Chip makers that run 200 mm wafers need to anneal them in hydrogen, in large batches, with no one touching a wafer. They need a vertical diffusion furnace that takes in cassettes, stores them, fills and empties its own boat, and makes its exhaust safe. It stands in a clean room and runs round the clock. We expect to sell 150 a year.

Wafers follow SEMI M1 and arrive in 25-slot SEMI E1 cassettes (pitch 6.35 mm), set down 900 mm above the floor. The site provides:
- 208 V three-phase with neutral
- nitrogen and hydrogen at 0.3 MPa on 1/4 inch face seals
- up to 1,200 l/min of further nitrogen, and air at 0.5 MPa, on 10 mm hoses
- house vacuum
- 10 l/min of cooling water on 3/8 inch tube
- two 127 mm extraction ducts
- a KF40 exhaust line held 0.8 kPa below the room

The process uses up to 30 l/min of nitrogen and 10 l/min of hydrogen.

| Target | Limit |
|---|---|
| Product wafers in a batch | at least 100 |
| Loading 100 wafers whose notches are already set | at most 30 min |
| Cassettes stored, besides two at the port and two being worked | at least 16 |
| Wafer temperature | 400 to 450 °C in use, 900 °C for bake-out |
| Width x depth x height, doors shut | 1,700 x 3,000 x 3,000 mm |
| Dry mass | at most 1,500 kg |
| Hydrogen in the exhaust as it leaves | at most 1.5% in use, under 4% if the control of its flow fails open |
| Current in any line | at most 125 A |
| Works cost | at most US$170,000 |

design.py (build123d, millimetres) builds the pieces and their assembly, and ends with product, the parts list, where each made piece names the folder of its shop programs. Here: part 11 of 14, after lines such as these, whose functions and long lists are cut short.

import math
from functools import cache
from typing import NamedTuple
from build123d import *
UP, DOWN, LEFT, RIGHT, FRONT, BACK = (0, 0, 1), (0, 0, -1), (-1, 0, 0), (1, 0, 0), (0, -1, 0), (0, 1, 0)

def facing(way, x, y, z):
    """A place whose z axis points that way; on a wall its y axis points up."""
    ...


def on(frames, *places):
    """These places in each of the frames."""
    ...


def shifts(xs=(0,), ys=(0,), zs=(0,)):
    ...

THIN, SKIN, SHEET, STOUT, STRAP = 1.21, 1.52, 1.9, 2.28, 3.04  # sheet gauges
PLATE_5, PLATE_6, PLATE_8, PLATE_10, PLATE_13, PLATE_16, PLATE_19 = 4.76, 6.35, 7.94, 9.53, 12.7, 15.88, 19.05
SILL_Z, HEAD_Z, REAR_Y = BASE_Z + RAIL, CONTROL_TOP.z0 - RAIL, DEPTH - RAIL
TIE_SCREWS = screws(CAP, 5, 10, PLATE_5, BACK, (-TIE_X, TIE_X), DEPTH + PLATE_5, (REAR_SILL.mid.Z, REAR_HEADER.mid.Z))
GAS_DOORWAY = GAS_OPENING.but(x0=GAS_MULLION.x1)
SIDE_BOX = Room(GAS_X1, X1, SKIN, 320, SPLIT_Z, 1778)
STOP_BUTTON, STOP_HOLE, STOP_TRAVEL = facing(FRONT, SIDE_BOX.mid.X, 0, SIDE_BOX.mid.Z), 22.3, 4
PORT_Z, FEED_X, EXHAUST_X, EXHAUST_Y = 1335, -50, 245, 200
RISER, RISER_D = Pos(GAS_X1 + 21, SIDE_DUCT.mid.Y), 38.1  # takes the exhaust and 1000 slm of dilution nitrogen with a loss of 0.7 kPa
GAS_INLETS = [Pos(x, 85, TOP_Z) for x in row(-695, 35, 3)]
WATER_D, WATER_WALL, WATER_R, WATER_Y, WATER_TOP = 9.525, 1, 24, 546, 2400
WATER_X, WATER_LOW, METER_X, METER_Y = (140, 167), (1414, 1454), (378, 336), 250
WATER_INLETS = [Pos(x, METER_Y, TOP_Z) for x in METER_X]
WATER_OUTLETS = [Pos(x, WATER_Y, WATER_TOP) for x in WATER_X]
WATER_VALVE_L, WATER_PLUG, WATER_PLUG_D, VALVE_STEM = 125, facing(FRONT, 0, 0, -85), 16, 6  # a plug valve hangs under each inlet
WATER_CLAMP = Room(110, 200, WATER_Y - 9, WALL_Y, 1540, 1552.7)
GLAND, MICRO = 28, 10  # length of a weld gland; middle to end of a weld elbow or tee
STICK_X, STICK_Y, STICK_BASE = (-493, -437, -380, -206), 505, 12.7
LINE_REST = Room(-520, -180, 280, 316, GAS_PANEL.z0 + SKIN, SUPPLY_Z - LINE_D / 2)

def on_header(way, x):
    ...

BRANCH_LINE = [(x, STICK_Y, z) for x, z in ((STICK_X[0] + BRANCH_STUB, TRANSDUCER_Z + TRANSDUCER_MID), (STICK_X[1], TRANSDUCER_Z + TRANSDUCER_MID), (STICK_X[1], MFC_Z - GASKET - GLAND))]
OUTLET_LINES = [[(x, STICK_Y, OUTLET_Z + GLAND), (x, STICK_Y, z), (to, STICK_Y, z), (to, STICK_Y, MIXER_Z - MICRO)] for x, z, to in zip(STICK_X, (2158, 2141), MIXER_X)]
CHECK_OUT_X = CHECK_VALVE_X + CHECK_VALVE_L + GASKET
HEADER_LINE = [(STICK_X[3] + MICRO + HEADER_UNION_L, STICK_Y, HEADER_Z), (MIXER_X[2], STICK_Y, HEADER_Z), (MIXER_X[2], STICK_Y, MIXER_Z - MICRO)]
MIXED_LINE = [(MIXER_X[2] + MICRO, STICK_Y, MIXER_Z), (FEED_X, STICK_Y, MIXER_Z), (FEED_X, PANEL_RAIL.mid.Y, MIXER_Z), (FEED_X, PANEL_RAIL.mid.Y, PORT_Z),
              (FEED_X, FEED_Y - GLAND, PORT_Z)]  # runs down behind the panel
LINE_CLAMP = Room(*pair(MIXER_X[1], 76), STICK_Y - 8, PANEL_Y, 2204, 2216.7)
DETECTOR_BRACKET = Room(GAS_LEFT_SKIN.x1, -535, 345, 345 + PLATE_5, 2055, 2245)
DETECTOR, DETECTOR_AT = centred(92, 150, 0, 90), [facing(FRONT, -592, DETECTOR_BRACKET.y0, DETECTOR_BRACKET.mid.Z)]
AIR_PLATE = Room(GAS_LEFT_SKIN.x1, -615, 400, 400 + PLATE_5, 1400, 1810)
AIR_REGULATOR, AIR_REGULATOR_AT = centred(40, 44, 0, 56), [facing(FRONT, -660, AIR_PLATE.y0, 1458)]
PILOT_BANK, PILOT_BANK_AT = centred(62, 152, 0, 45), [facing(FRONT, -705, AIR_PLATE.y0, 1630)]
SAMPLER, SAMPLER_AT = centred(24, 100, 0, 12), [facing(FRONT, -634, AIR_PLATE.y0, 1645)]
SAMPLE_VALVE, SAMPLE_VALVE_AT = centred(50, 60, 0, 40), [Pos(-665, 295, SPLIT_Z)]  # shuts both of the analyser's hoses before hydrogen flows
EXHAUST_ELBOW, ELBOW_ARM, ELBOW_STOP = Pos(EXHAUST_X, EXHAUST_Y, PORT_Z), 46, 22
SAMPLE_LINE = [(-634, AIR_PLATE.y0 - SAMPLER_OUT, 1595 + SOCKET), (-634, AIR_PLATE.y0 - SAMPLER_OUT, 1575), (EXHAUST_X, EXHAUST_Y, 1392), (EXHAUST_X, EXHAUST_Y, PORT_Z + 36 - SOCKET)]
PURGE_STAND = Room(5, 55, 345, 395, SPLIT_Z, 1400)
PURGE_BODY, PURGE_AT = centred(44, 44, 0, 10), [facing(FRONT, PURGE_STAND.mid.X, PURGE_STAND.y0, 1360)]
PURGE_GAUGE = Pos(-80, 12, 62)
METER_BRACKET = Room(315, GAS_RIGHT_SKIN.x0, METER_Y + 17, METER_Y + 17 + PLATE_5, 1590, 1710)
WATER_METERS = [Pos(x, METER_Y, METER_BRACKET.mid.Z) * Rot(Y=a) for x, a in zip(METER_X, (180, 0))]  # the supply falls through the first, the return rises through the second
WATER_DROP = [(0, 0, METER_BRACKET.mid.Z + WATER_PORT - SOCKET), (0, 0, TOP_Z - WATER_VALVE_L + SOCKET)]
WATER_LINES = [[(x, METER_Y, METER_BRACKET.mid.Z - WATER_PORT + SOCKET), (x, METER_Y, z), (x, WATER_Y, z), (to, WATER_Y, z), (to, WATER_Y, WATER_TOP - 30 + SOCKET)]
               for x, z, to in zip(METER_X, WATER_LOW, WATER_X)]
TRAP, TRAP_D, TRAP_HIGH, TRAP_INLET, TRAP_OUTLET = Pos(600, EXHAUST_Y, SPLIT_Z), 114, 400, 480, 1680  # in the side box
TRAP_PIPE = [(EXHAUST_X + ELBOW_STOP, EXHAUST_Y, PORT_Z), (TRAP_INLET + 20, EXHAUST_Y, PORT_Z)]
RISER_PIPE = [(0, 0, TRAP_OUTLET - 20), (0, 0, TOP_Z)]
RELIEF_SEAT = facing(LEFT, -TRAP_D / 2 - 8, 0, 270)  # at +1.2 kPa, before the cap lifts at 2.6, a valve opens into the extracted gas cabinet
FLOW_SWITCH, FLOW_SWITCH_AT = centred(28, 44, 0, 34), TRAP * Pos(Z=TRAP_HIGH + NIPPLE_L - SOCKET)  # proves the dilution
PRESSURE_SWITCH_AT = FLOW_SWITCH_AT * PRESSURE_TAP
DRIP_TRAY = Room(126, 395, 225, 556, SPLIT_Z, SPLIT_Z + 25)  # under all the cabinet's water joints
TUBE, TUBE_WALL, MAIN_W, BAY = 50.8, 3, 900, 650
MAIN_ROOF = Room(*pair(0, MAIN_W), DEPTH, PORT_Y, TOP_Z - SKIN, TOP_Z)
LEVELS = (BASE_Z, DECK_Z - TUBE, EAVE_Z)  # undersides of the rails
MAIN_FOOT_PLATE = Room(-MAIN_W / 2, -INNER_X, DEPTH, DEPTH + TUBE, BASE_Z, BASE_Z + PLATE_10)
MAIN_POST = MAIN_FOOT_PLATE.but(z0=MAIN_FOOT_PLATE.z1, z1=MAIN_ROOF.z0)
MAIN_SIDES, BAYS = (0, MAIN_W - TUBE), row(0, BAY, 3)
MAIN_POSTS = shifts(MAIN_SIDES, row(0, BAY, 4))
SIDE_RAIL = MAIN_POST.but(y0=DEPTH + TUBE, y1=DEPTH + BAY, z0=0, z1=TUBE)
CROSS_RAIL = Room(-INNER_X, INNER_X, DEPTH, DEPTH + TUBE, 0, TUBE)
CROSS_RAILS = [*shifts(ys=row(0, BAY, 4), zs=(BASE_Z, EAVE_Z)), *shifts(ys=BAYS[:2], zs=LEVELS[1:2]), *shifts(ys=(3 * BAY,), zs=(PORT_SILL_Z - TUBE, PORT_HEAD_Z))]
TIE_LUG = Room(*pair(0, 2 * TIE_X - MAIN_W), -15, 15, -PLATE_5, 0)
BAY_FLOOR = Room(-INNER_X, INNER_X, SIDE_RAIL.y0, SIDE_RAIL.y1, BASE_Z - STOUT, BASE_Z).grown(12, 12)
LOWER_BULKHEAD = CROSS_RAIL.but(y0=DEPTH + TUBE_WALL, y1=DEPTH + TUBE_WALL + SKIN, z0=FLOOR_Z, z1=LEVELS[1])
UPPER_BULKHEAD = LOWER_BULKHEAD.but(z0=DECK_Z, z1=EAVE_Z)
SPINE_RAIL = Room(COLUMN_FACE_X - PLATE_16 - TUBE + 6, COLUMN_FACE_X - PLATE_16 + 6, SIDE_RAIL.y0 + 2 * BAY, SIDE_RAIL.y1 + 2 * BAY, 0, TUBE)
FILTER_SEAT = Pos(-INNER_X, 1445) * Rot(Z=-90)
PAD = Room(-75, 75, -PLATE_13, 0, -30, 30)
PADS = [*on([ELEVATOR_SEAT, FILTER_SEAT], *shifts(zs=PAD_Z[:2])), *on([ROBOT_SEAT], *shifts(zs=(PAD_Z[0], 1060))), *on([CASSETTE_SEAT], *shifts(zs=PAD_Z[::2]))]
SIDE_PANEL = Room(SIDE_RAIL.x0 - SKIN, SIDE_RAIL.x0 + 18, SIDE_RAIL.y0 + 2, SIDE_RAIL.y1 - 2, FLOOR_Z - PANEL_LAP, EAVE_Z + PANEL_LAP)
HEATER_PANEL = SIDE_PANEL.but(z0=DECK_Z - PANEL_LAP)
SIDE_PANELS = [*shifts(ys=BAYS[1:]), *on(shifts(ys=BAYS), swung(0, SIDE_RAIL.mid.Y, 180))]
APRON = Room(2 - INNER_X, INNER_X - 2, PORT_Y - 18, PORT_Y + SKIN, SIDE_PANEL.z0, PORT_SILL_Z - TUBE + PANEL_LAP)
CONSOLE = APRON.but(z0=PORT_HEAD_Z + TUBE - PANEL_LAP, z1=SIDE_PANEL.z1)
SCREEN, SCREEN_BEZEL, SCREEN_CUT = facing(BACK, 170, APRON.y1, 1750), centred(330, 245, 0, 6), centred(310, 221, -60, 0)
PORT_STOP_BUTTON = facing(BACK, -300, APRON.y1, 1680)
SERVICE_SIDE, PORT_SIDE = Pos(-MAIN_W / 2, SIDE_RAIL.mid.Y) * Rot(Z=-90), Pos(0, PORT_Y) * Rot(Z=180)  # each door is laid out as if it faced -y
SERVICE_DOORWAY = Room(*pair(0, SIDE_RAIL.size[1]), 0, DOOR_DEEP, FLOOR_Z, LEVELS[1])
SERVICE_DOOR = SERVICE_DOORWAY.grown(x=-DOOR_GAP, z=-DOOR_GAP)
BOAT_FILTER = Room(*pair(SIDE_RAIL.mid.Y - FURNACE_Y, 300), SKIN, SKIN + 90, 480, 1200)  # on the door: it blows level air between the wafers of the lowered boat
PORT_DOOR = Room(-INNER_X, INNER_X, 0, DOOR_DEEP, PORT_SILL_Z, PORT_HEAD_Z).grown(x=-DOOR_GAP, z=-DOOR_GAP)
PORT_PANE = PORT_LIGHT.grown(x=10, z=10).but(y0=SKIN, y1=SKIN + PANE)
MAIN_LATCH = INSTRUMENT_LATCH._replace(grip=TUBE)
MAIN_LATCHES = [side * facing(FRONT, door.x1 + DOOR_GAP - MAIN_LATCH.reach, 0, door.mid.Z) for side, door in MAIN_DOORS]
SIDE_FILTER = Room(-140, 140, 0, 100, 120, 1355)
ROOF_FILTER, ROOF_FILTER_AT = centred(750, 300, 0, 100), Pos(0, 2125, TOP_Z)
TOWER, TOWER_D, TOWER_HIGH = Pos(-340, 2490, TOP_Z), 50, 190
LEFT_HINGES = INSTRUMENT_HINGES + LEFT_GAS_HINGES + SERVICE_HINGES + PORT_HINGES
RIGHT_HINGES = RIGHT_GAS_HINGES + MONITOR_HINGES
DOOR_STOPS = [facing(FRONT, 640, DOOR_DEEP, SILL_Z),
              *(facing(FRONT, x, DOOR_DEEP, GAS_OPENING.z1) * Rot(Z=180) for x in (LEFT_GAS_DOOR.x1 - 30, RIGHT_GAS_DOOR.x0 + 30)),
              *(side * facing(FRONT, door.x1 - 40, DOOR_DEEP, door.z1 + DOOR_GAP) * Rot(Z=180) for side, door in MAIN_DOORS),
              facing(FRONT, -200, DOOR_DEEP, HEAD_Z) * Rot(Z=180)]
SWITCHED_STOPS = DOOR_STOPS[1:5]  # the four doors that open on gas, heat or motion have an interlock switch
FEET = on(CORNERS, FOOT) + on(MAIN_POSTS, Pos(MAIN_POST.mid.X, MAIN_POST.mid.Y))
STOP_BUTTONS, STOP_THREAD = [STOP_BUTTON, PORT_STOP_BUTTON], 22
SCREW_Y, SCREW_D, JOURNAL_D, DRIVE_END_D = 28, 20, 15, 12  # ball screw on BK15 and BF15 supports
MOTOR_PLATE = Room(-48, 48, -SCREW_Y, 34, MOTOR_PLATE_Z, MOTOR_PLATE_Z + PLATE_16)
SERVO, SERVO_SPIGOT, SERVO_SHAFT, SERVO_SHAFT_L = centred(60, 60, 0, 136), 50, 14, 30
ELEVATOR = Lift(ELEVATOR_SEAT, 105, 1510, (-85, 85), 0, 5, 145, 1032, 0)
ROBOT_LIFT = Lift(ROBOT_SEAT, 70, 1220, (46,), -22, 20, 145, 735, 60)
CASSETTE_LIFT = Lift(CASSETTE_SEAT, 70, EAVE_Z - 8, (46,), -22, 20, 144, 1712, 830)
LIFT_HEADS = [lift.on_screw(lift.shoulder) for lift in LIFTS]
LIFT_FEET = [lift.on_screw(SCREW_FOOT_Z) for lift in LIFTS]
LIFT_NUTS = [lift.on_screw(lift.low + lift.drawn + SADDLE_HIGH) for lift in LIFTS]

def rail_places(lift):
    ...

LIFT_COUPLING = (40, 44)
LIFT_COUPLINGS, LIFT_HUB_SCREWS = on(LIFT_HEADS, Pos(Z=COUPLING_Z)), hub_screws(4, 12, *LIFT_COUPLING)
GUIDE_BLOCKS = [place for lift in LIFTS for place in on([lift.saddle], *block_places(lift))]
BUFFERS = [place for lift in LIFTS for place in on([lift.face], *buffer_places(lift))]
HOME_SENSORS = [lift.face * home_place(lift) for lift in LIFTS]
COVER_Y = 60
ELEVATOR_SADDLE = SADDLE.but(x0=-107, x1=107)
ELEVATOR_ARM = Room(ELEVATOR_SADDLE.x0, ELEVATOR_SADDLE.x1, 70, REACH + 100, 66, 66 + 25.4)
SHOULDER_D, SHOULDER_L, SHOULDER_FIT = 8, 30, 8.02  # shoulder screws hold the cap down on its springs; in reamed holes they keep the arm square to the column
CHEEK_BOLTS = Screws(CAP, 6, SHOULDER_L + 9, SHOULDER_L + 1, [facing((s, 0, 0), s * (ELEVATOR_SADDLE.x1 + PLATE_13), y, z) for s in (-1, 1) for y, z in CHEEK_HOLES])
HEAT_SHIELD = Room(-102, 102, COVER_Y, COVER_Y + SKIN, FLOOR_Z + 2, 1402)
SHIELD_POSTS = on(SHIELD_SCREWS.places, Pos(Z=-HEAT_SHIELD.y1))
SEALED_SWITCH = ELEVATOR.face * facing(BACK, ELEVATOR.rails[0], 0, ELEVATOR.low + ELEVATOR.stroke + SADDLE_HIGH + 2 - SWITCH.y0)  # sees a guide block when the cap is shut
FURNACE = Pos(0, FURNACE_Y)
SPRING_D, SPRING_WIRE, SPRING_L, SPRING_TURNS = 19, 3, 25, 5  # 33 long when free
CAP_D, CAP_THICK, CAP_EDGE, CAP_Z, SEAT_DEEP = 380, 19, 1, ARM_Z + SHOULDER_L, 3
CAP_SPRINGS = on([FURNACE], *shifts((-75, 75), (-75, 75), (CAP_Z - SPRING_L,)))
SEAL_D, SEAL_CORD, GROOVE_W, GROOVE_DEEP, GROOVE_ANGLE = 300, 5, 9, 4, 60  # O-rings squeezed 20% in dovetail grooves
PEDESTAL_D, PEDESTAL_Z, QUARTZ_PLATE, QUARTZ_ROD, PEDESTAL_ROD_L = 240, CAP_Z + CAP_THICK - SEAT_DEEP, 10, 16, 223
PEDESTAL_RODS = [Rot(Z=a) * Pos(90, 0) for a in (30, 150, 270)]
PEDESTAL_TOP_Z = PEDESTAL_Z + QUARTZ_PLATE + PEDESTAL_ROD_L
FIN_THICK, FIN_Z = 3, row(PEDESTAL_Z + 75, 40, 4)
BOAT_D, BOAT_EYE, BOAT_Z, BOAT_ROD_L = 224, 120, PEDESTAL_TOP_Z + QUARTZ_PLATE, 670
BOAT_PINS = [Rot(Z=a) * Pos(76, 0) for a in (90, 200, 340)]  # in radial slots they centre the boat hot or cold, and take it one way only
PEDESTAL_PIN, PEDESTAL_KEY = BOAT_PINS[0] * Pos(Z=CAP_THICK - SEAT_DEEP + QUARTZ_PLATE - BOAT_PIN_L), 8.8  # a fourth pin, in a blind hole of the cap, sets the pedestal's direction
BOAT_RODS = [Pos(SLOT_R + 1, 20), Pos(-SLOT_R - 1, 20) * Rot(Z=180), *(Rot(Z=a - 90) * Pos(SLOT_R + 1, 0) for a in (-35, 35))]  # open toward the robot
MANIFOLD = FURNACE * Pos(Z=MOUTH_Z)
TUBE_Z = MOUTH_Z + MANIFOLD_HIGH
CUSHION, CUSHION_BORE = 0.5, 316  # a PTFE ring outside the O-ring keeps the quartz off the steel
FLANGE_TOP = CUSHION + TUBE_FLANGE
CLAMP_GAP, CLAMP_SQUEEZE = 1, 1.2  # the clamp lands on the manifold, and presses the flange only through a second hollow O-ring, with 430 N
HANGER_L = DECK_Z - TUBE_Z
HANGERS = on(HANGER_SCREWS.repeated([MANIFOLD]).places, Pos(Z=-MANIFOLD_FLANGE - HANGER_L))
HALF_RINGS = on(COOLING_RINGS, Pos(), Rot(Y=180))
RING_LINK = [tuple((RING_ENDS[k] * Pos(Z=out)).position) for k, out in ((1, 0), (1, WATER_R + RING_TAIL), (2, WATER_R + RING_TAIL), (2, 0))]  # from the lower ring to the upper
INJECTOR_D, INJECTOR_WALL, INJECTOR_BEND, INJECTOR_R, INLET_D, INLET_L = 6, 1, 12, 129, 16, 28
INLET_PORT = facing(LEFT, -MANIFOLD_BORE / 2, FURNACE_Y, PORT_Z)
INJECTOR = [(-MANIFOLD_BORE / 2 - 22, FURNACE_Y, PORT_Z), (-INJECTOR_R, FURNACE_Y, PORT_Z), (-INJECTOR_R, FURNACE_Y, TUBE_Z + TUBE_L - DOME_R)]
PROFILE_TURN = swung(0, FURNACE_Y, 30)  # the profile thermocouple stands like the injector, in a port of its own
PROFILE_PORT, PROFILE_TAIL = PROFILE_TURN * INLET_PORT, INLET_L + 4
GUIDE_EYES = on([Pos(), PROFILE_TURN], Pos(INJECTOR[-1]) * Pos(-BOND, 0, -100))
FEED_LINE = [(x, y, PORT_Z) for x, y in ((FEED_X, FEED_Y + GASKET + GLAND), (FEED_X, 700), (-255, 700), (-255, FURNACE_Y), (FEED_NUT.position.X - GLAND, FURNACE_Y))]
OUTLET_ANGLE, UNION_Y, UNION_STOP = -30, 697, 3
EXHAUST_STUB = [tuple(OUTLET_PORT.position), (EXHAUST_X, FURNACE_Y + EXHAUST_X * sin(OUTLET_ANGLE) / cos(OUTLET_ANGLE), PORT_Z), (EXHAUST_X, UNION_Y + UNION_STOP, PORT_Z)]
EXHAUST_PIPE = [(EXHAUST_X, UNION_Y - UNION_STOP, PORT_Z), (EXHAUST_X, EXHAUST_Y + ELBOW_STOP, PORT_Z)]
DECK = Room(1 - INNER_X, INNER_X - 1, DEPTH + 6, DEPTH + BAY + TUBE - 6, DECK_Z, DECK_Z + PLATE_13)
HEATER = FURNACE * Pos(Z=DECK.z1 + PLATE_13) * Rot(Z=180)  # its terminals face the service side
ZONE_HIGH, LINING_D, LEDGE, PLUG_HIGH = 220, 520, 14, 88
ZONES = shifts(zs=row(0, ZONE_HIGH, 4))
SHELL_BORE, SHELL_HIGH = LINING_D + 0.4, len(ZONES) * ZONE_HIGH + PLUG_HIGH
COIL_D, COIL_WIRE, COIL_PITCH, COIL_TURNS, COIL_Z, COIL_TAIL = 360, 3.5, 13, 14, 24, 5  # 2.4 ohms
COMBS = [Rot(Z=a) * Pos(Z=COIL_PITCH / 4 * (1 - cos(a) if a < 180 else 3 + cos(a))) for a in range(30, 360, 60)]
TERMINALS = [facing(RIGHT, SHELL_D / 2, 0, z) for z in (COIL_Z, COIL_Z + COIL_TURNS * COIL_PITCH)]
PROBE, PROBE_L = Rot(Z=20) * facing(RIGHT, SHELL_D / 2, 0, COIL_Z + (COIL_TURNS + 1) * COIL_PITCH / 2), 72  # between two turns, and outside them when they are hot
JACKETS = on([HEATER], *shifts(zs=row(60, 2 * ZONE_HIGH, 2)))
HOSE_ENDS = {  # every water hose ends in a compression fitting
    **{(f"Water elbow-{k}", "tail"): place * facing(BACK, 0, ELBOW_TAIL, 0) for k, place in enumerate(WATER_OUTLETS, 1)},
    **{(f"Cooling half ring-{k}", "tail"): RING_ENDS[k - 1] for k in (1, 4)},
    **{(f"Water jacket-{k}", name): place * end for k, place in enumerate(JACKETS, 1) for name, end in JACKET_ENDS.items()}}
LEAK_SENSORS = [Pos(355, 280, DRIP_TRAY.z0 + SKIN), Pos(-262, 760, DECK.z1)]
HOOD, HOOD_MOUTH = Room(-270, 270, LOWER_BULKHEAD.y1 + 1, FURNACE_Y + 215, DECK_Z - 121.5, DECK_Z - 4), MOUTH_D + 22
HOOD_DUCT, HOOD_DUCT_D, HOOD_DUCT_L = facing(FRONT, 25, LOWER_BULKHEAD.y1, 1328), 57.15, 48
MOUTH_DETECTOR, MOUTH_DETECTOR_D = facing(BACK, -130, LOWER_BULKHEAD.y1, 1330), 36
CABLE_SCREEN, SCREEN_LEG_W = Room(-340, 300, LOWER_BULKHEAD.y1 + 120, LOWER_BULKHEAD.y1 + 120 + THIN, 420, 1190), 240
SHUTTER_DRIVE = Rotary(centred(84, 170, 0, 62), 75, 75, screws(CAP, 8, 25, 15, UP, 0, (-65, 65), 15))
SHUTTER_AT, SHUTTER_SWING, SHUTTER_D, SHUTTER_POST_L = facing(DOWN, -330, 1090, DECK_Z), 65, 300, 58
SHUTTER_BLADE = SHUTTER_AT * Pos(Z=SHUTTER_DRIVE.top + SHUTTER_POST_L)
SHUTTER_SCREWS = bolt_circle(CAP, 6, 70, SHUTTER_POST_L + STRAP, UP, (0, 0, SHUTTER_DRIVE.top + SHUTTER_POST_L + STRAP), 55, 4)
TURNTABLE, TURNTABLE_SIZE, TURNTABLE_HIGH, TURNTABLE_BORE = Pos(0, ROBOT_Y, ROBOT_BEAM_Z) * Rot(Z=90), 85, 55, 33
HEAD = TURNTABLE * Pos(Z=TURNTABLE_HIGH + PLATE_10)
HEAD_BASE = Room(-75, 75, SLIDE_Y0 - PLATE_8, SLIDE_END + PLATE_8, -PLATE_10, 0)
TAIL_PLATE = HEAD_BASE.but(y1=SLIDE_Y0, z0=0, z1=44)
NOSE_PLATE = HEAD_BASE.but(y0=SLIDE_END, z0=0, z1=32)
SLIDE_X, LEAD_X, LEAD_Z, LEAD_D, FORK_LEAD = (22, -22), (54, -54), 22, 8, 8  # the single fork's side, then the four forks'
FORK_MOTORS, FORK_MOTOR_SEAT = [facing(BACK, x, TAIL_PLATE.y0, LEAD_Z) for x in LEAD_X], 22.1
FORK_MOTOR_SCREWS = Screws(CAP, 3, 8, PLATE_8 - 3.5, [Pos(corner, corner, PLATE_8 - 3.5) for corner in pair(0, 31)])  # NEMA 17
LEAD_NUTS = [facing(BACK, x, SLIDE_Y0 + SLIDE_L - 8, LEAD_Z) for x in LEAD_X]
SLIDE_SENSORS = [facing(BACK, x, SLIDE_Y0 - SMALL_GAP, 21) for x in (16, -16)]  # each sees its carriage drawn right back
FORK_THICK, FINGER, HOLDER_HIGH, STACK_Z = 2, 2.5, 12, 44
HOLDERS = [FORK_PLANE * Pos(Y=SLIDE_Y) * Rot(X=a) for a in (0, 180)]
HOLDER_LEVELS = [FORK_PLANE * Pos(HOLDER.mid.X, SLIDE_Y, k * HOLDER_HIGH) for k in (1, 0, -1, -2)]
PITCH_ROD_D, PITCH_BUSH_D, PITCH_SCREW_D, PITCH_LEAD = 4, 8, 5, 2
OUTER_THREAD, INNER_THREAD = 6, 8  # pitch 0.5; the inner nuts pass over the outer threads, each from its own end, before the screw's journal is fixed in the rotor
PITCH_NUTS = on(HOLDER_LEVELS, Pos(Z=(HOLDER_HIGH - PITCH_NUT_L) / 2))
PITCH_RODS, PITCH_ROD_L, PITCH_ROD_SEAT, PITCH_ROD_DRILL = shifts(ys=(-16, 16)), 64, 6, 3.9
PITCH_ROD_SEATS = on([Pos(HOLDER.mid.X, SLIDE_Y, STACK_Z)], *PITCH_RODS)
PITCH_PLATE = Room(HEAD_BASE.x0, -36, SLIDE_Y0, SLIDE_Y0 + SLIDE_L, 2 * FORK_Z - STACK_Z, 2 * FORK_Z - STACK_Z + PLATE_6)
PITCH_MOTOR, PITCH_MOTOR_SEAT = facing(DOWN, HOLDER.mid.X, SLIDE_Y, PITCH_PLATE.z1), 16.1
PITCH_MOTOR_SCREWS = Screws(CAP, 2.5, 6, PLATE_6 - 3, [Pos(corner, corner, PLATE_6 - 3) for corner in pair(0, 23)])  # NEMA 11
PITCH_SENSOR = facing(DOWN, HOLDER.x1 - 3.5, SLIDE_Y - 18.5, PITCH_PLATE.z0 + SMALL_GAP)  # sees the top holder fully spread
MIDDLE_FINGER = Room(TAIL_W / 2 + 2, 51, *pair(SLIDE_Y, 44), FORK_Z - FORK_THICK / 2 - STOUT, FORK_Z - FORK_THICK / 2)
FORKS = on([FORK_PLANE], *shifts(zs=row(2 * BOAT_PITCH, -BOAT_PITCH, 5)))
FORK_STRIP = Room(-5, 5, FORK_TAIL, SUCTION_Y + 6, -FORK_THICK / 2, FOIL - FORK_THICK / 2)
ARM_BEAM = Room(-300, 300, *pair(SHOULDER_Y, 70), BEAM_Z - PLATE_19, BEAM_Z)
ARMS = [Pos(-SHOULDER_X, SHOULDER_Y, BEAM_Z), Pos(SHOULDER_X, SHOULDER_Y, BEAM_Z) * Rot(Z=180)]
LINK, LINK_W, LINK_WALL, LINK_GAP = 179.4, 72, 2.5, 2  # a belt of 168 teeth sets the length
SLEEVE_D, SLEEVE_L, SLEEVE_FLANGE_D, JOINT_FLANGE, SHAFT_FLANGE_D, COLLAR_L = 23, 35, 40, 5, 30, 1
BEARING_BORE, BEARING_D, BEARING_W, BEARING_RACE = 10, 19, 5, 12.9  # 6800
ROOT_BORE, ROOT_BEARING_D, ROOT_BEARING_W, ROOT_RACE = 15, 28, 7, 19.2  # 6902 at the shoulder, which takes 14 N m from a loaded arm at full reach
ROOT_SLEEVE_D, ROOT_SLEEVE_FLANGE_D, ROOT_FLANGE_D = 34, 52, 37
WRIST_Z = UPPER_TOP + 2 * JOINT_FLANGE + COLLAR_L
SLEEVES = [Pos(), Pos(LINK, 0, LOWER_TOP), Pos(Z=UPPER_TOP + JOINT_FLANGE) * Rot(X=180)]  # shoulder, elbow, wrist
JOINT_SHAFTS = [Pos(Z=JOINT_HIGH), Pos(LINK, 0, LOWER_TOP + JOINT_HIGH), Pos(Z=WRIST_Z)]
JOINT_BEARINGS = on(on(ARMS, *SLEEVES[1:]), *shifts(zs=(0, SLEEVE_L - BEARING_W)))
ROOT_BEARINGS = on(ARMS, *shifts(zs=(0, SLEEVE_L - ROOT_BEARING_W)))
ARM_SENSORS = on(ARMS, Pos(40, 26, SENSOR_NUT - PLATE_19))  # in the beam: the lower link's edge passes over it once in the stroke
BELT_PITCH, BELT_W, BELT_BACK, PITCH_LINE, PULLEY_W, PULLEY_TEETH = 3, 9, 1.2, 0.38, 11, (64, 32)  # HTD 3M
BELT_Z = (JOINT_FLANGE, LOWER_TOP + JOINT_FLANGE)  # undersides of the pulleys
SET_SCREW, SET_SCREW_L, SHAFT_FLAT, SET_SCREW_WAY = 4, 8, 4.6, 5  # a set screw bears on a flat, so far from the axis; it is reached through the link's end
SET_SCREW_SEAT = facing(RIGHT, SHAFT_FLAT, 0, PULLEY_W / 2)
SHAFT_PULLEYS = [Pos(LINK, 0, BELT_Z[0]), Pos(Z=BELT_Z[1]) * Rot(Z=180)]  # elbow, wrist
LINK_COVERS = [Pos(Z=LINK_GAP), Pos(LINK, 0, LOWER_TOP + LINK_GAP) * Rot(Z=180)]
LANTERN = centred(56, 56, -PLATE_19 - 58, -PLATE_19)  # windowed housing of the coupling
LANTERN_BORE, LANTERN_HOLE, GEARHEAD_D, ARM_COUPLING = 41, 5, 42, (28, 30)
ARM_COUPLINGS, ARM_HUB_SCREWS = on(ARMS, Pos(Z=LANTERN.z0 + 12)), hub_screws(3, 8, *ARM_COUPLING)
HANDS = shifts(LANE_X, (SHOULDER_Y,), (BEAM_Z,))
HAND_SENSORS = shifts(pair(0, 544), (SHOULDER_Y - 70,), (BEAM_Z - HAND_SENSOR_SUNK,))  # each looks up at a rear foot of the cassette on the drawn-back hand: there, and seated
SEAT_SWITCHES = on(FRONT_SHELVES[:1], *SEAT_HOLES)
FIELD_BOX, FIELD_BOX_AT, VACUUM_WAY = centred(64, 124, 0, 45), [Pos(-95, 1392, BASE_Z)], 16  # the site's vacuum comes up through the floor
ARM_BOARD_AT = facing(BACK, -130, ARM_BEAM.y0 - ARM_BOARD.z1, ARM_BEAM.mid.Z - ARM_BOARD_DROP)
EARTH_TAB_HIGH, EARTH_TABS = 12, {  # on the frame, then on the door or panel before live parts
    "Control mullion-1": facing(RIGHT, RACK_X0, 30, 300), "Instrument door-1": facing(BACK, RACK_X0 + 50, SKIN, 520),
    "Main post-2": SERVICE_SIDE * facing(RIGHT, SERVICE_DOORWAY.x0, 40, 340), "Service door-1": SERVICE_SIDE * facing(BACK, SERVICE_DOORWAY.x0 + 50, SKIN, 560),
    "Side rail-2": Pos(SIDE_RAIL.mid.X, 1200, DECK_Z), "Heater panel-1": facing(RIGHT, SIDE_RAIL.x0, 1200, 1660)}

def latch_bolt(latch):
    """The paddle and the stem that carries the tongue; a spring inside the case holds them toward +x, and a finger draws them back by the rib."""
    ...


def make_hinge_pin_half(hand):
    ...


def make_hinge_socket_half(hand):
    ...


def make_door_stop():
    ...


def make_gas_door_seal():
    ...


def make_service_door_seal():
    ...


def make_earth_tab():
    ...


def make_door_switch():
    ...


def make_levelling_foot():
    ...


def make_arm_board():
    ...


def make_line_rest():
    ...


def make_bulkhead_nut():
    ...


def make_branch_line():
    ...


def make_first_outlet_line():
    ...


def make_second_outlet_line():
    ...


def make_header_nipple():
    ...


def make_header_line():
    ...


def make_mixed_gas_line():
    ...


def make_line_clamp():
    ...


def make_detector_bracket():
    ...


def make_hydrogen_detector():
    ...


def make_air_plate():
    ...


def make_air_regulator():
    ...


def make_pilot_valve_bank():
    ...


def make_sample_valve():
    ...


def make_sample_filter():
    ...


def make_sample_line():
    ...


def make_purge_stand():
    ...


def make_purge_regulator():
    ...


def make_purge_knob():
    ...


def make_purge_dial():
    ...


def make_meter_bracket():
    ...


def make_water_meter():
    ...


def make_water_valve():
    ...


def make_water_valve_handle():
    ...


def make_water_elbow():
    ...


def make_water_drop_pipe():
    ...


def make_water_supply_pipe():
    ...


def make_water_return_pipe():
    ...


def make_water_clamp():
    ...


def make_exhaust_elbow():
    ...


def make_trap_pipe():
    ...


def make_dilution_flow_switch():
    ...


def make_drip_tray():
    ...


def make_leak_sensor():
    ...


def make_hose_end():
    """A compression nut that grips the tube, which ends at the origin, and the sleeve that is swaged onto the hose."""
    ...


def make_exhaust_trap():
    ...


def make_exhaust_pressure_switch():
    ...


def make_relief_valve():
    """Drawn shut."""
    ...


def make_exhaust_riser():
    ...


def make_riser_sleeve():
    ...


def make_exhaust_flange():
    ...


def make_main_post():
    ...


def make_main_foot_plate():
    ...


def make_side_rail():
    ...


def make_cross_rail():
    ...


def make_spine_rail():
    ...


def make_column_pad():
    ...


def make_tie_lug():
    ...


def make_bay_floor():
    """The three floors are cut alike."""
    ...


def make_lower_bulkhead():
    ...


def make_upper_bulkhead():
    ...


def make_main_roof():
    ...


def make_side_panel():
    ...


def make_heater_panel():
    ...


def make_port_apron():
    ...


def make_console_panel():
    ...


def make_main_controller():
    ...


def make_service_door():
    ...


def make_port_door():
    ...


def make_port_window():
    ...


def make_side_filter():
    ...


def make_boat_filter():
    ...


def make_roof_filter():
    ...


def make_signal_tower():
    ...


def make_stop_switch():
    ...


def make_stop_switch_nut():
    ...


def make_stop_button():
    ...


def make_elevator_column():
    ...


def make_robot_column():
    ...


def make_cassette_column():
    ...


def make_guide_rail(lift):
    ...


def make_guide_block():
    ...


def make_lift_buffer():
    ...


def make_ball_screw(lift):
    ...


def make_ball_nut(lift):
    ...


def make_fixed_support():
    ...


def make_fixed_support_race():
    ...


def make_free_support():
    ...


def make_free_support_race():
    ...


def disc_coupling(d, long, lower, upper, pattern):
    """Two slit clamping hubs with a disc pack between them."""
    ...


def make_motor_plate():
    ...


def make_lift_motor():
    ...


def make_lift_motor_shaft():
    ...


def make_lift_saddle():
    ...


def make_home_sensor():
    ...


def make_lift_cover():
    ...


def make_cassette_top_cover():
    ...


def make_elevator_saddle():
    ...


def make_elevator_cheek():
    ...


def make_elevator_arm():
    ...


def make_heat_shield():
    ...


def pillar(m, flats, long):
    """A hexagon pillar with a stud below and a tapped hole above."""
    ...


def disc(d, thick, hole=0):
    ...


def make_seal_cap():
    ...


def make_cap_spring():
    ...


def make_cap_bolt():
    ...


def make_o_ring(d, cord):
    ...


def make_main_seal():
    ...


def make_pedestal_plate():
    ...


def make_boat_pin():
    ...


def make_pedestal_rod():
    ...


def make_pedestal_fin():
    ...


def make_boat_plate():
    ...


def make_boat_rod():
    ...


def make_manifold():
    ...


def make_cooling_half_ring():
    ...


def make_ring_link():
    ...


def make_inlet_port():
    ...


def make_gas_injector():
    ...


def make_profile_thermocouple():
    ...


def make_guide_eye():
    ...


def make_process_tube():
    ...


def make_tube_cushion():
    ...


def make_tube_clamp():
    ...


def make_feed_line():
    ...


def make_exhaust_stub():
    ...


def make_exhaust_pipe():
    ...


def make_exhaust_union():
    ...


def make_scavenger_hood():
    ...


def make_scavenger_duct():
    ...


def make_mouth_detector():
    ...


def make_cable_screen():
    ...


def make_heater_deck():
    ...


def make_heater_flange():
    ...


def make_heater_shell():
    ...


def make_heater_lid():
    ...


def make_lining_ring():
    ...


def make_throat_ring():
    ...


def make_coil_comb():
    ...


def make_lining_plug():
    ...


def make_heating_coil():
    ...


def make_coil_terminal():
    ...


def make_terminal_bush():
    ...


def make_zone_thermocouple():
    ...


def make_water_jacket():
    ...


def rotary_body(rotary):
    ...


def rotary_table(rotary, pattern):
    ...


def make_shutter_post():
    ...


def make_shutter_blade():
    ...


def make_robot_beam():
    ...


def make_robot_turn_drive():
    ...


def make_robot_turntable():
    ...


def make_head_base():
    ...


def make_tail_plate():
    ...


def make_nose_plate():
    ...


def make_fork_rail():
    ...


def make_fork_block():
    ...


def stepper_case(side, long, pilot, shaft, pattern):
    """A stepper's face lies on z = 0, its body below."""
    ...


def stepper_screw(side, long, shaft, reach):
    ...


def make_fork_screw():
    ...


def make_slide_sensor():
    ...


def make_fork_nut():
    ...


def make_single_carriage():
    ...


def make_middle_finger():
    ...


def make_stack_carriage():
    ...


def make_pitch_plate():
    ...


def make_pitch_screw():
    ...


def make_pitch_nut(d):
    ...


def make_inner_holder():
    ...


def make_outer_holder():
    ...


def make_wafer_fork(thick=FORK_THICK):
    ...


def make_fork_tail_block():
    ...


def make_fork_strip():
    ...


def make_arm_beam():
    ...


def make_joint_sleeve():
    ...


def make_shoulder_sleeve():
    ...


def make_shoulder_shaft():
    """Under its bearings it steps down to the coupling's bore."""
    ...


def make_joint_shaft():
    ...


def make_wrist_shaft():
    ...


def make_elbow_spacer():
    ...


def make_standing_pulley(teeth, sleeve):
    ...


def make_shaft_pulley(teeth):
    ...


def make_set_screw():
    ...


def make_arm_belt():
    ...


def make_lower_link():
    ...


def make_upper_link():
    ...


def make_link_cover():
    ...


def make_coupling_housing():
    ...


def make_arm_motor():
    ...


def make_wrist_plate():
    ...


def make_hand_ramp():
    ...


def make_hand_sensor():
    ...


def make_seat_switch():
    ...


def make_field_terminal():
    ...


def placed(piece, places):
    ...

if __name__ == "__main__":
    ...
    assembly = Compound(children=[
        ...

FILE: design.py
        Pos(BRANCH_LINE[0]) * make_branch_line(),  # Branch line-1
        Pos(OUTLET_LINES[0][0]) * make_first_outlet_line(),  # First outlet line-1
        Pos(OUTLET_LINES[1][0]) * make_second_outlet_line(),  # Second outlet line-1
        *placed(make_header_nipple(), [on_header(RIGHT, x) for x in (STICK_X[2] + MICRO, CHECK_OUT_X + GLAND)]),  # Header nipple
        Pos(HEADER_LINE[0]) * make_header_line(),  # Header line-1
        Pos(MIXED_LINE[0]) * make_mixed_gas_line(),  # Mixed gas line-1
        LINE_CLAMP.at * make_line_clamp(),  # Line clamp-1
        DETECTOR_BRACKET.at * make_detector_bracket(),  # Detector bracket-1
        *placed(make_hydrogen_detector(), DETECTOR_AT),  # Hydrogen detector
        AIR_PLATE.at * make_air_plate(),  # Air plate-1
        *placed(make_air_regulator(), AIR_REGULATOR_AT),  # Air regulator
        *placed(make_pilot_valve_bank(), PILOT_BANK_AT),  # Pilot valve bank
        *placed(make_sample_filter(), SAMPLER_AT),  # Sample filter
        *placed(make_sample_valve(), SAMPLE_VALVE_AT),  # Sample valve
        Pos(SAMPLE_LINE[0]) * make_sample_line(),  # Sample line-1
        LINE_REST.at * make_line_rest(),  # Line rest-1
        PURGE_STAND.at * make_purge_stand(),  # Purge stand-1
        *placed(make_purge_regulator(), PURGE_AT),  # Purge regulator
        *placed(make_purge_knob(), PURGE_AT),  # Purge knob
        *placed(make_purge_dial(), on(PURGE_AT, PURGE_GAUGE)),  # Purge dial
        METER_BRACKET.at * make_meter_bracket(),  # Meter bracket-1
        *placed(make_water_meter(), WATER_METERS),  # Water meter
        *placed(make_water_valve(), WATER_INLETS),  # Water valve
        *placed(make_water_valve_handle(), on(WATER_INLETS, WATER_PLUG)),  # Water valve handle
        *placed(make_water_elbow(), WATER_OUTLETS),  # Water elbow
        *placed(make_bulkhead_nut(), [*GAS_INLETS, *WATER_INLETS, *(facing(BACK, x, REAR_Y, WATER_TOP) for x in WATER_X)]),  # Bulkhead nut
        *placed(make_water_drop_pipe(), shifts(METER_X, (METER_Y,), (WATER_DROP[0][2],))),  # Water drop pipe
        Pos(WATER_LINES[0][0]) * make_water_supply_pipe(),  # Water supply pipe-1
        Pos(WATER_LINES[1][0]) * make_water_return_pipe(),  # Water return pipe-1
        WATER_CLAMP.at * make_water_clamp(),  # Water clamp-1
        EXHAUST_ELBOW * make_exhaust_elbow(),  # Exhaust elbow-1
        Pos(TRAP_PIPE[0]) * make_trap_pipe(),  # Trap pipe-1
        TRAP * make_exhaust_trap(),  # Exhaust trap-1
        FLOW_SWITCH_AT * make_dilution_flow_switch(),  # Dilution flow switch-1
        PRESSURE_SWITCH_AT * make_exhaust_pressure_switch(),  # Exhaust pressure switch-1
        TRAP * RELIEF_SEAT * make_relief_valve(),  # Relief valve-1
        DRIP_TRAY.at * make_drip_tray(),  # Drip tray-1
        *placed(make_leak_sensor(), LEAK_SENSORS),  # Leak sensor
        *placed(make_hose_end(), HOSE_ENDS.values()),  # Hose end
        RISER * Pos(RISER_PIPE[0]) * make_exhaust_riser(),  # Exhaust riser-1
        RISER * Pos(Z=SIDE_BOX.z1) * make_riser_sleeve(),  # Riser sleeve-1
        RISER * Pos(RISER_PIPE[1]) * make_exhaust_flange(),  # Exhaust flange-1
        *placed(make_main_post(), on(MAIN_POSTS, MAIN_POST.at)),  # Main post
        *placed(make_main_foot_plate(), on(MAIN_POSTS, MAIN_FOOT_PLATE.at)),  # Main foot plate
        *placed(make_side_rail(), on(shifts(MAIN_SIDES, BAYS, LEVELS), SIDE_RAIL.at)),  # Side rail
        *placed(make_cross_rail(), on(CROSS_RAILS, CROSS_RAIL.at)),  # Cross rail
        *placed(make_spine_rail(), on(shifts(zs=LEVELS[::2]), SPINE_RAIL.at)),  # Spine rail
        *placed(make_column_pad(), on(PADS, PAD.at)),  # Column pad
        *placed(make_tie_lug(), on(TIE_SCREWS.places, TIE_LUG.at)),  # Tie lug
        *placed(make_bay_floor(), on(shifts(ys=BAYS), BAY_FLOOR.at)),  # Bay floor
        LOWER_BULKHEAD.at * make_lower_bulkhead(),  # Lower bulkhead-1
        *placed(make_upper_bulkhead(), on(shifts(ys=(0, BAY + TUBE - 2 * TUBE_WALL - SKIN)), UPPER_BULKHEAD.at)),  # Upper bulkhead
        MAIN_ROOF.at * make_main_roof(),  # Main roof-1
        *placed(make_side_panel(), on(SIDE_PANELS, SIDE_PANEL.at)),  # Side panel
        HEATER_PANEL.at * make_heater_panel(),  # Heater panel-1
        APRON.at * make_port_apron(),  # Port apron-1
        CONSOLE.at * make_console_panel(),  # Console panel-1
        SCREEN * make_main_controller(),  # Main controller-1
        SERVICE_SIDE * SERVICE_DOOR.at * make_service_door(),  # Service door-1
        PORT_SIDE * PORT_DOOR.at * make_port_door(),  # Port door-1
        *placed(latch_bolt(MAIN_LATCH), MAIN_LATCHES),  # Main latch bolt
        PORT_SIDE * PORT_PANE.at * make_port_window(),  # Port window-1
        FILTER_SEAT * SIDE_FILTER.at * make_side_filter(),  # Side filter-1
        ROOF_FILTER_AT * make_roof_filter(),  # Roof filter-1
        SERVICE_SIDE * BOAT_FILTER.at * make_boat_filter(),  # Boat filter-1
        TOWER * make_signal_tower(),  # Signal tower-1
        *placed(make_hinge_pin_half(1), LEFT_HINGES),  # Left hinge pin
        *placed(make_hinge_socket_half(1), LEFT_HINGES),  # Left hinge socket
        *placed(make_hinge_pin_half(-1), RIGHT_HINGES),  # Right hinge pin
        *placed(make_hinge_socket_half(-1), RIGHT_HINGES),  # Right hinge socket
        *placed(make_door_stop(), DOOR_STOPS),  # Door stop
        GAS_DOORWAY.at * make_gas_door_seal(),  # Gas door seal-1
        SERVICE_SIDE * SERVICE_DOORWAY.at * make_service_door_seal(),  # Service door seal-1
        *placed(make_door_switch(), [*SWITCHED_STOPS, SEALED_SWITCH]),  # Door switch
        *placed(make_earth_tab(), EARTH_TABS.values()),  # Earth tab
        *placed(make_levelling_foot(), FEET),  # Levelling foot
        *placed(make_stop_switch(), STOP_BUTTONS),  # Stop switch
        *placed(make_stop_switch_nut(), on(STOP_BUTTONS, Pos(Z=-SKIN))),  # Stop switch nut
        STOP_BUTTON * make_stop_button(),  # Grey stop button-1
        PORT_STOP_BUTTON * make_stop_button(),  # Red stop button-1
        ELEVATOR.face * make_elevator_column(),  # Elevator column-1
        ROBOT_LIFT.face * make_robot_column(),  # Robot column-1
        CASSETTE_LIFT.face * make_cassette_column(),  # Cassette column-1
        *placed(make_guide_rail(ELEVATOR), rail_places(ELEVATOR)),  # Elevator rail
        *placed(make_guide_rail(ROBOT_LIFT), rail_places(ROBOT_LIFT)),  # Robot rail
        *placed(make_guide_rail(CASSETTE_LIFT), rail_places(CASSETTE_LIFT)),  # Cassette rail
        *placed(make_guide_block(), GUIDE_BLOCKS),  # Guide block
        *placed(make_lift_buffer(), BUFFERS),  # Lift buffer
        *placed(make_home_sensor(), HOME_SENSORS + ARM_SENSORS),  # Home sensor
        LIFT_HEADS[0] * make_ball_screw(ELEVATOR),  # Elevator screw-1
        LIFT_HEADS[1] * make_ball_screw(ROBOT_LIFT),  # Robot screw-1
        LIFT_HEADS[2] * make_ball_screw(CASSETTE_LIFT),  # Cassette screw-1
        LIFT_NUTS[0] * make_ball_nut(ELEVATOR),  # Elevator nut-1
        *placed(make_ball_nut(ROBOT_LIFT), LIFT_NUTS[1:]),  # Lift nut
        *placed(make_fixed_support(), LIFT_HEADS),  # Fixed support
        *placed(make_fixed_support_race(), LIFT_HEADS),  # Fixed support race
        *placed(make_free_support(), LIFT_FEET),  # Free support
        *placed(make_free_support_race(), LIFT_FEET),  # Free support race
        *placed(disc_coupling(*LIFT_COUPLING, DRIVE_END_D, SERVO_SHAFT, LIFT_HUB_SCREWS), LIFT_COUPLINGS),  # Lift coupling
        *placed(make_motor_plate(), on(LIFT_HEADS, MOTOR_PLATE.at)),  # Motor plate
        *placed(make_lift_motor(), on(LIFT_HEADS, Pos(Z=MOTOR_PLATE.z1))),  # Lift motor
        *placed(make_lift_motor_shaft(), on(LIFT_HEADS, Pos(Z=MOTOR_PLATE.z1))),  # Lift motor shaft
        *placed(make_lift_saddle(), [ROBOT_LIFT.saddle, CASSETTE_LIFT.saddle]),  # Lift saddle
        *placed(make_lift_cover(), [ROBOT_LIFT.face, CASSETTE_LIFT.face]),  # Lift cover
        CASSETTE_LIFT.face * make_cassette_top_cover(),  # Cassette top cover-1
        ELEVATOR.saddle * make_elevator_saddle(),  # Elevator saddle-1
        *placed(make_elevator_cheek(), on([ELEVATOR.saddle], *shifts((ELEVATOR_SADDLE.x0 - PLATE_13, ELEVATOR_SADDLE.x1)))),  # Elevator cheek
        ELEVATOR.saddle * ELEVATOR_ARM.at * make_elevator_arm(),  # Elevator arm-1
        ELEVATOR.face * HEAT_SHIELD.at * make_heat_shield(),  # Heat shield-1
        *placed(pillar(5, 8, COVER_Y), on([ELEVATOR.face], *SHIELD_POSTS)),  # Shield post
        FURNACE * Pos(Z=CAP_Z) * make_seal_cap(),  # Seal cap-1
        *placed(make_cap_spring(), CAP_SPRINGS),  # Cap spring
        *placed(make_cap_bolt(), on(CAP_SPRINGS, Pos(Z=SPRING_L - SHOULDER_L)) + on(CHEEK_BOLTS.repeated([ELEVATOR.saddle]).places, Rot(X=180))),  # Cap bolt
        *placed(make_main_seal(), on([FURNACE * Pos(Z=SEAL_CORD / 2)], *shifts(zs=(CAP_Z + CAP_THICK - GROOVE_DEEP, TUBE_Z + CUSHION - GROOVE_DEEP, TUBE_Z + FLANGE_TOP - CLAMP_SQUEEZE)))),  # Main seal
        *placed(make_o_ring(INJECTOR_D, 1.5), on([INLET_PORT, PROFILE_PORT], Pos(Z=4))),  # Injector seal
        *placed(make_pedestal_plate(), on([FURNACE], *shifts(zs=(PEDESTAL_Z, PEDESTAL_TOP_Z)))),  # Pedestal plate
        *placed(make_pedestal_rod(), on([FURNACE * Pos(Z=PEDESTAL_Z + QUARTZ_PLATE)], *PEDESTAL_RODS)),  # Pedestal rod
        *placed(make_pedestal_fin(), on([FURNACE], *shifts(zs=FIN_Z))),  # Pedestal fin
        *placed(make_boat_pin(), [*on([FURNACE * Pos(Z=PEDESTAL_TOP_Z)], *BOAT_PINS), FURNACE * Pos(Z=CAP_Z) * PEDESTAL_PIN]),  # Boat pin
        *placed(make_boat_plate(), on([FURNACE], *shifts(zs=(BOAT_Z, BOAT_Z + QUARTZ_PLATE + BOAT_ROD_L)))),  # Boat plate
        *placed(make_boat_rod(), on([FURNACE * Pos(Z=BOAT_Z + QUARTZ_PLATE)], *BOAT_RODS)),  # Boat rod
        MANIFOLD * make_manifold(),  # Manifold-1
        *placed(make_cooling_half_ring(), HALF_RINGS),  # Cooling half ring
        Pos(RING_LINK[0]) * make_ring_link(),  # Ring link-1
        *placed(pillar(6, 13, HANGER_L), HANGERS),  # Manifold hanger
        *placed(make_inlet_port(), [INLET_PORT, PROFILE_PORT]),  # Inlet port
        Pos(INJECTOR[0]) * make_gas_injector(),  # Gas injector-1
        PROFILE_TURN * Pos(INJECTOR[0]) * make_profile_thermocouple(),  # Profile thermocouple-1
        *placed(make_guide_eye(), GUIDE_EYES),  # Guide eye
        FURNACE * Pos(Z=TUBE_Z + CUSHION) * make_process_tube(),  # Process tube-1
        FURNACE * Pos(Z=TUBE_Z) * make_tube_cushion(),  # Tube cushion-1
        FURNACE * Pos(Z=TUBE_Z) * make_tube_clamp(),  # Tube clamp-1
        Pos(FEED_LINE[0]) * make_feed_line(),  # Feed line-1
        Pos(EXHAUST_STUB[0]) * make_exhaust_stub(),  # Exhaust stub-1
        Pos(EXHAUST_PIPE[0]) * make_exhaust_pipe(),  # Exhaust pipe-1
        facing(BACK, EXHAUST_X, UNION_Y, PORT_Z) * make_exhaust_union(),  # Exhaust union-1
        HOOD.at * make_scavenger_hood(),  # Scavenger hood-1
        HOOD_DUCT * make_scavenger_duct(),  # Scavenger duct-1
        MOUTH_DETECTOR * make_mouth_detector(),  # Mouth detector-1
        CABLE_SCREEN.at * make_cable_screen(),  # Cable screen-1
        DECK.at * make_heater_deck(),  # Heater deck-1
        HEATER * make_heater_flange(),  # Heater flange-1
        HEATER * make_heater_shell(),  # Heater shell-1
        HEATER * Pos(Z=SHELL_HIGH) * make_heater_lid(),  # Heater lid-1
        *placed(make_lining_ring(), on([HEATER], *ZONES)),  # Lining ring
        HEATER * make_throat_ring(),  # Throat ring-1
        *placed(make_coil_comb(), on([HEATER], *COMBS)),  # Coil comb
        HEATER * Pos(Z=SHELL_HIGH - PLUG_HIGH) * make_lining_plug(),  # Lining plug-1
        *placed(make_heating_coil(), on(on([HEATER], *ZONES), Pos(Z=COIL_Z))),  # Heating coil
        *placed(make_coil_terminal(), on(on([HEATER], *ZONES), *TERMINALS)),  # Coil terminal
        *placed(make_terminal_bush(), on(on([HEATER], *ZONES), *TERMINALS)),  # Terminal bush
        *placed(make_zone_thermocouple(), on(on([HEATER], *ZONES), PROBE)),  # Zone thermocouple
        *placed(make_water_jacket(), JACKETS),  # Water jacket
        SHUTTER_AT * Rot(Z=180) * rotary_body(SHUTTER_DRIVE),  # Shutter actuator-1
        SHUTTER_AT * rotary_table(SHUTTER_DRIVE, SHUTTER_SCREWS),  # Shutter table-1

        SHUTTER_AT * Pos(Z=SHUTTER_DRIVE.top) * make_shutter_post(),  # Shutter post-1
        SHUTTER_BLADE * make_shutter_blade(),  # Shutter blade-1
        ROBOT_LIFT.saddle * make_robot_beam(),  # Robot beam-1
        TURNTABLE * make_robot_turn_drive(),  # Robot turn drive-1
        TURNTABLE * make_robot_turntable(),  # Robot turntable-1
        HEAD * HEAD_BASE.at * make_head_base(),  # Head base-1
        HEAD * TAIL_PLATE.at * make_tail_plate(),  # Tail plate-1
        HEAD * NOSE_PLATE.at * make_nose_plate(),  # Nose plate-1
        *placed(make_fork_rail(), on([HEAD], *shifts(SLIDE_X))),  # Fork rail
        *placed(make_fork_block(), on([HEAD], *shifts(SLIDE_X))),  # Fork block
        *placed(stepper_case(42, 48, 22, LEAD_D, FORK_MOTOR_SCREWS), on([HEAD], *FORK_MOTORS)),  # Fork motor
        *placed(make_fork_screw(), on([HEAD], *FORK_MOTORS)),  # Fork screw
        *placed(make_fork_nut(), on([HEAD], *LEAD_NUTS)),  # Fork nut
        HEAD * make_single_carriage(),  # Single carriage-1
        HEAD * MIDDLE_FINGER.at * make_middle_finger(),  # Middle finger-1
        HEAD * make_stack_carriage(),  # Stack carriage-1
        HEAD * PITCH_PLATE.at * make_pitch_plate(),  # Pitch plate-1
        *placed(disc(PITCH_ROD_D, PITCH_ROD_L), on([HEAD * Pos(Z=-PITCH_ROD_SEAT)], *PITCH_ROD_SEATS)),  # Pitch rod
        *placed(disc(PITCH_BUSH_D, HOLDER_HIGH, PITCH_ROD_D + 0.04), on(HOLDER_LEVELS, *PITCH_RODS)),  # Pitch bush
        HEAD * PITCH_MOTOR * stepper_case(28, 32, 16, PITCH_SCREW_D, PITCH_MOTOR_SCREWS),  # Pitch motor-1
        HEAD * PITCH_MOTOR * make_pitch_screw(),  # Pitch screw-1
        *placed(make_pitch_nut(OUTER_THREAD), PITCH_NUTS[::3]),  # Outer pitch nut
        *placed(make_pitch_nut(INNER_THREAD), PITCH_NUTS[1:3]),  # Inner pitch nut
        *placed(make_inner_holder(), HOLDERS),  # Inner holder
        *placed(make_outer_holder(), HOLDERS),  # Outer holder
        *placed(make_wafer_fork(), FORKS),  # Wafer fork
        *placed(make_fork_strip(), on(FORKS, FORK_STRIP.at)),  # Fork strip
        *placed(make_fork_tail_block(), FORKS),  # Fork tail block
        *placed(make_slide_sensor(), on([HEAD], *SLIDE_SENSORS, PITCH_SENSOR)),  # Slide sensor
        *placed(make_field_terminal(), FIELD_BOX_AT),  # Field terminal
        ARM_BEAM.at * make_arm_beam(),  # Arm beam-1
        ARM_BOARD_AT * make_arm_board(),  # Arm board-1
        *placed(make_shoulder_sleeve(), ARMS),  # Shoulder sleeve
        *placed(disc(ROOT_BEARING_D, ROOT_BEARING_W, ROOT_RACE + 0.1), ROOT_BEARINGS),  # Shoulder bearing
        *placed(disc(ROOT_RACE, ROOT_BEARING_W, ROOT_BORE), ROOT_BEARINGS),  # Shoulder bearing race
        *placed(make_shoulder_shaft(), on(ARMS, JOINT_SHAFTS[0])),  # Shoulder shaft
        *placed(make_joint_sleeve(), on(ARMS, *SLEEVES[1:])),  # Joint sleeve
        *placed(disc(BEARING_D, BEARING_W, BEARING_RACE + 0.1), JOINT_BEARINGS),  # Joint bearing
        *placed(disc(BEARING_RACE, BEARING_W, BEARING_BORE), JOINT_BEARINGS),  # Joint bearing race
        *placed(make_joint_shaft(), on(ARMS, JOINT_SHAFTS[1])),  # Joint shaft
        *placed(make_wrist_shaft(), on(ARMS, JOINT_SHAFTS[2])),  # Wrist shaft
        *placed(make_elbow_spacer(), on(ARMS, Pos(LINK, 0, BELT_Z[0] + PULLEY_W))),  # Elbow spacer
        *placed(make_standing_pulley(PULLEY_TEETH[0], ROOT_SLEEVE_D), on(ARMS, Pos(Z=BELT_Z[0]))),  # Shoulder pulley
        *placed(make_shaft_pulley(PULLEY_TEETH[1]), on(ARMS, SHAFT_PULLEYS[0])),  # Elbow pulley
        *placed(make_standing_pulley(PULLEY_TEETH[1], SLEEVE_D), on(ARMS, Pos(LINK, 0, BELT_Z[1]))),  # Sleeve pulley
        *placed(make_shaft_pulley(PULLEY_TEETH[0]), on(ARMS, SHAFT_PULLEYS[1])),  # Wrist pulley
        *placed(make_set_screw(), on(on(ARMS, *SHAFT_PULLEYS), SET_SCREW_SEAT * Pos(Z=SET_SCREW_L))),  # Pulley set screw
        *placed(make_arm_belt(), on(ARMS, *shifts(zs=[z + 0.75 for z in BELT_Z]))),  # Arm belt
        *placed(make_lower_link(), ARMS),  # Lower link
        *placed(make_upper_link(), ARMS),  # Upper link
        *placed(make_link_cover(), on(ARMS, *LINK_COVERS)),  # Link cover
        *placed(make_coupling_housing(), on(ARMS, LANTERN.at)),  # Coupling housing
        *placed(disc_coupling(*ARM_COUPLING, BEARING_BORE, BEARING_BORE, ARM_HUB_SCREWS), ARM_COUPLINGS),  # Arm coupling
        *placed(make_arm_motor(), on(ARMS, Pos(Z=LANTERN.z0))),  # Arm motor
        *placed(stepper_screw(GEARHEAD_D, 30, BEARING_BORE, 25), on(ARMS, Pos(Z=LANTERN.z0))),  # Arm motor shaft
        *placed(make_wrist_plate(), on(ARMS, Pos(Z=WRIST_Z))),  # Wrist plate
        *placed(make_hand_ramp(), HANDS),  # Hand ramp
        *placed(make_hand_sensor(), HAND_SENSORS),  # Hand sensor
        *placed(make_seat_switch(), SEAT_SWITCHES),  # Seat switch
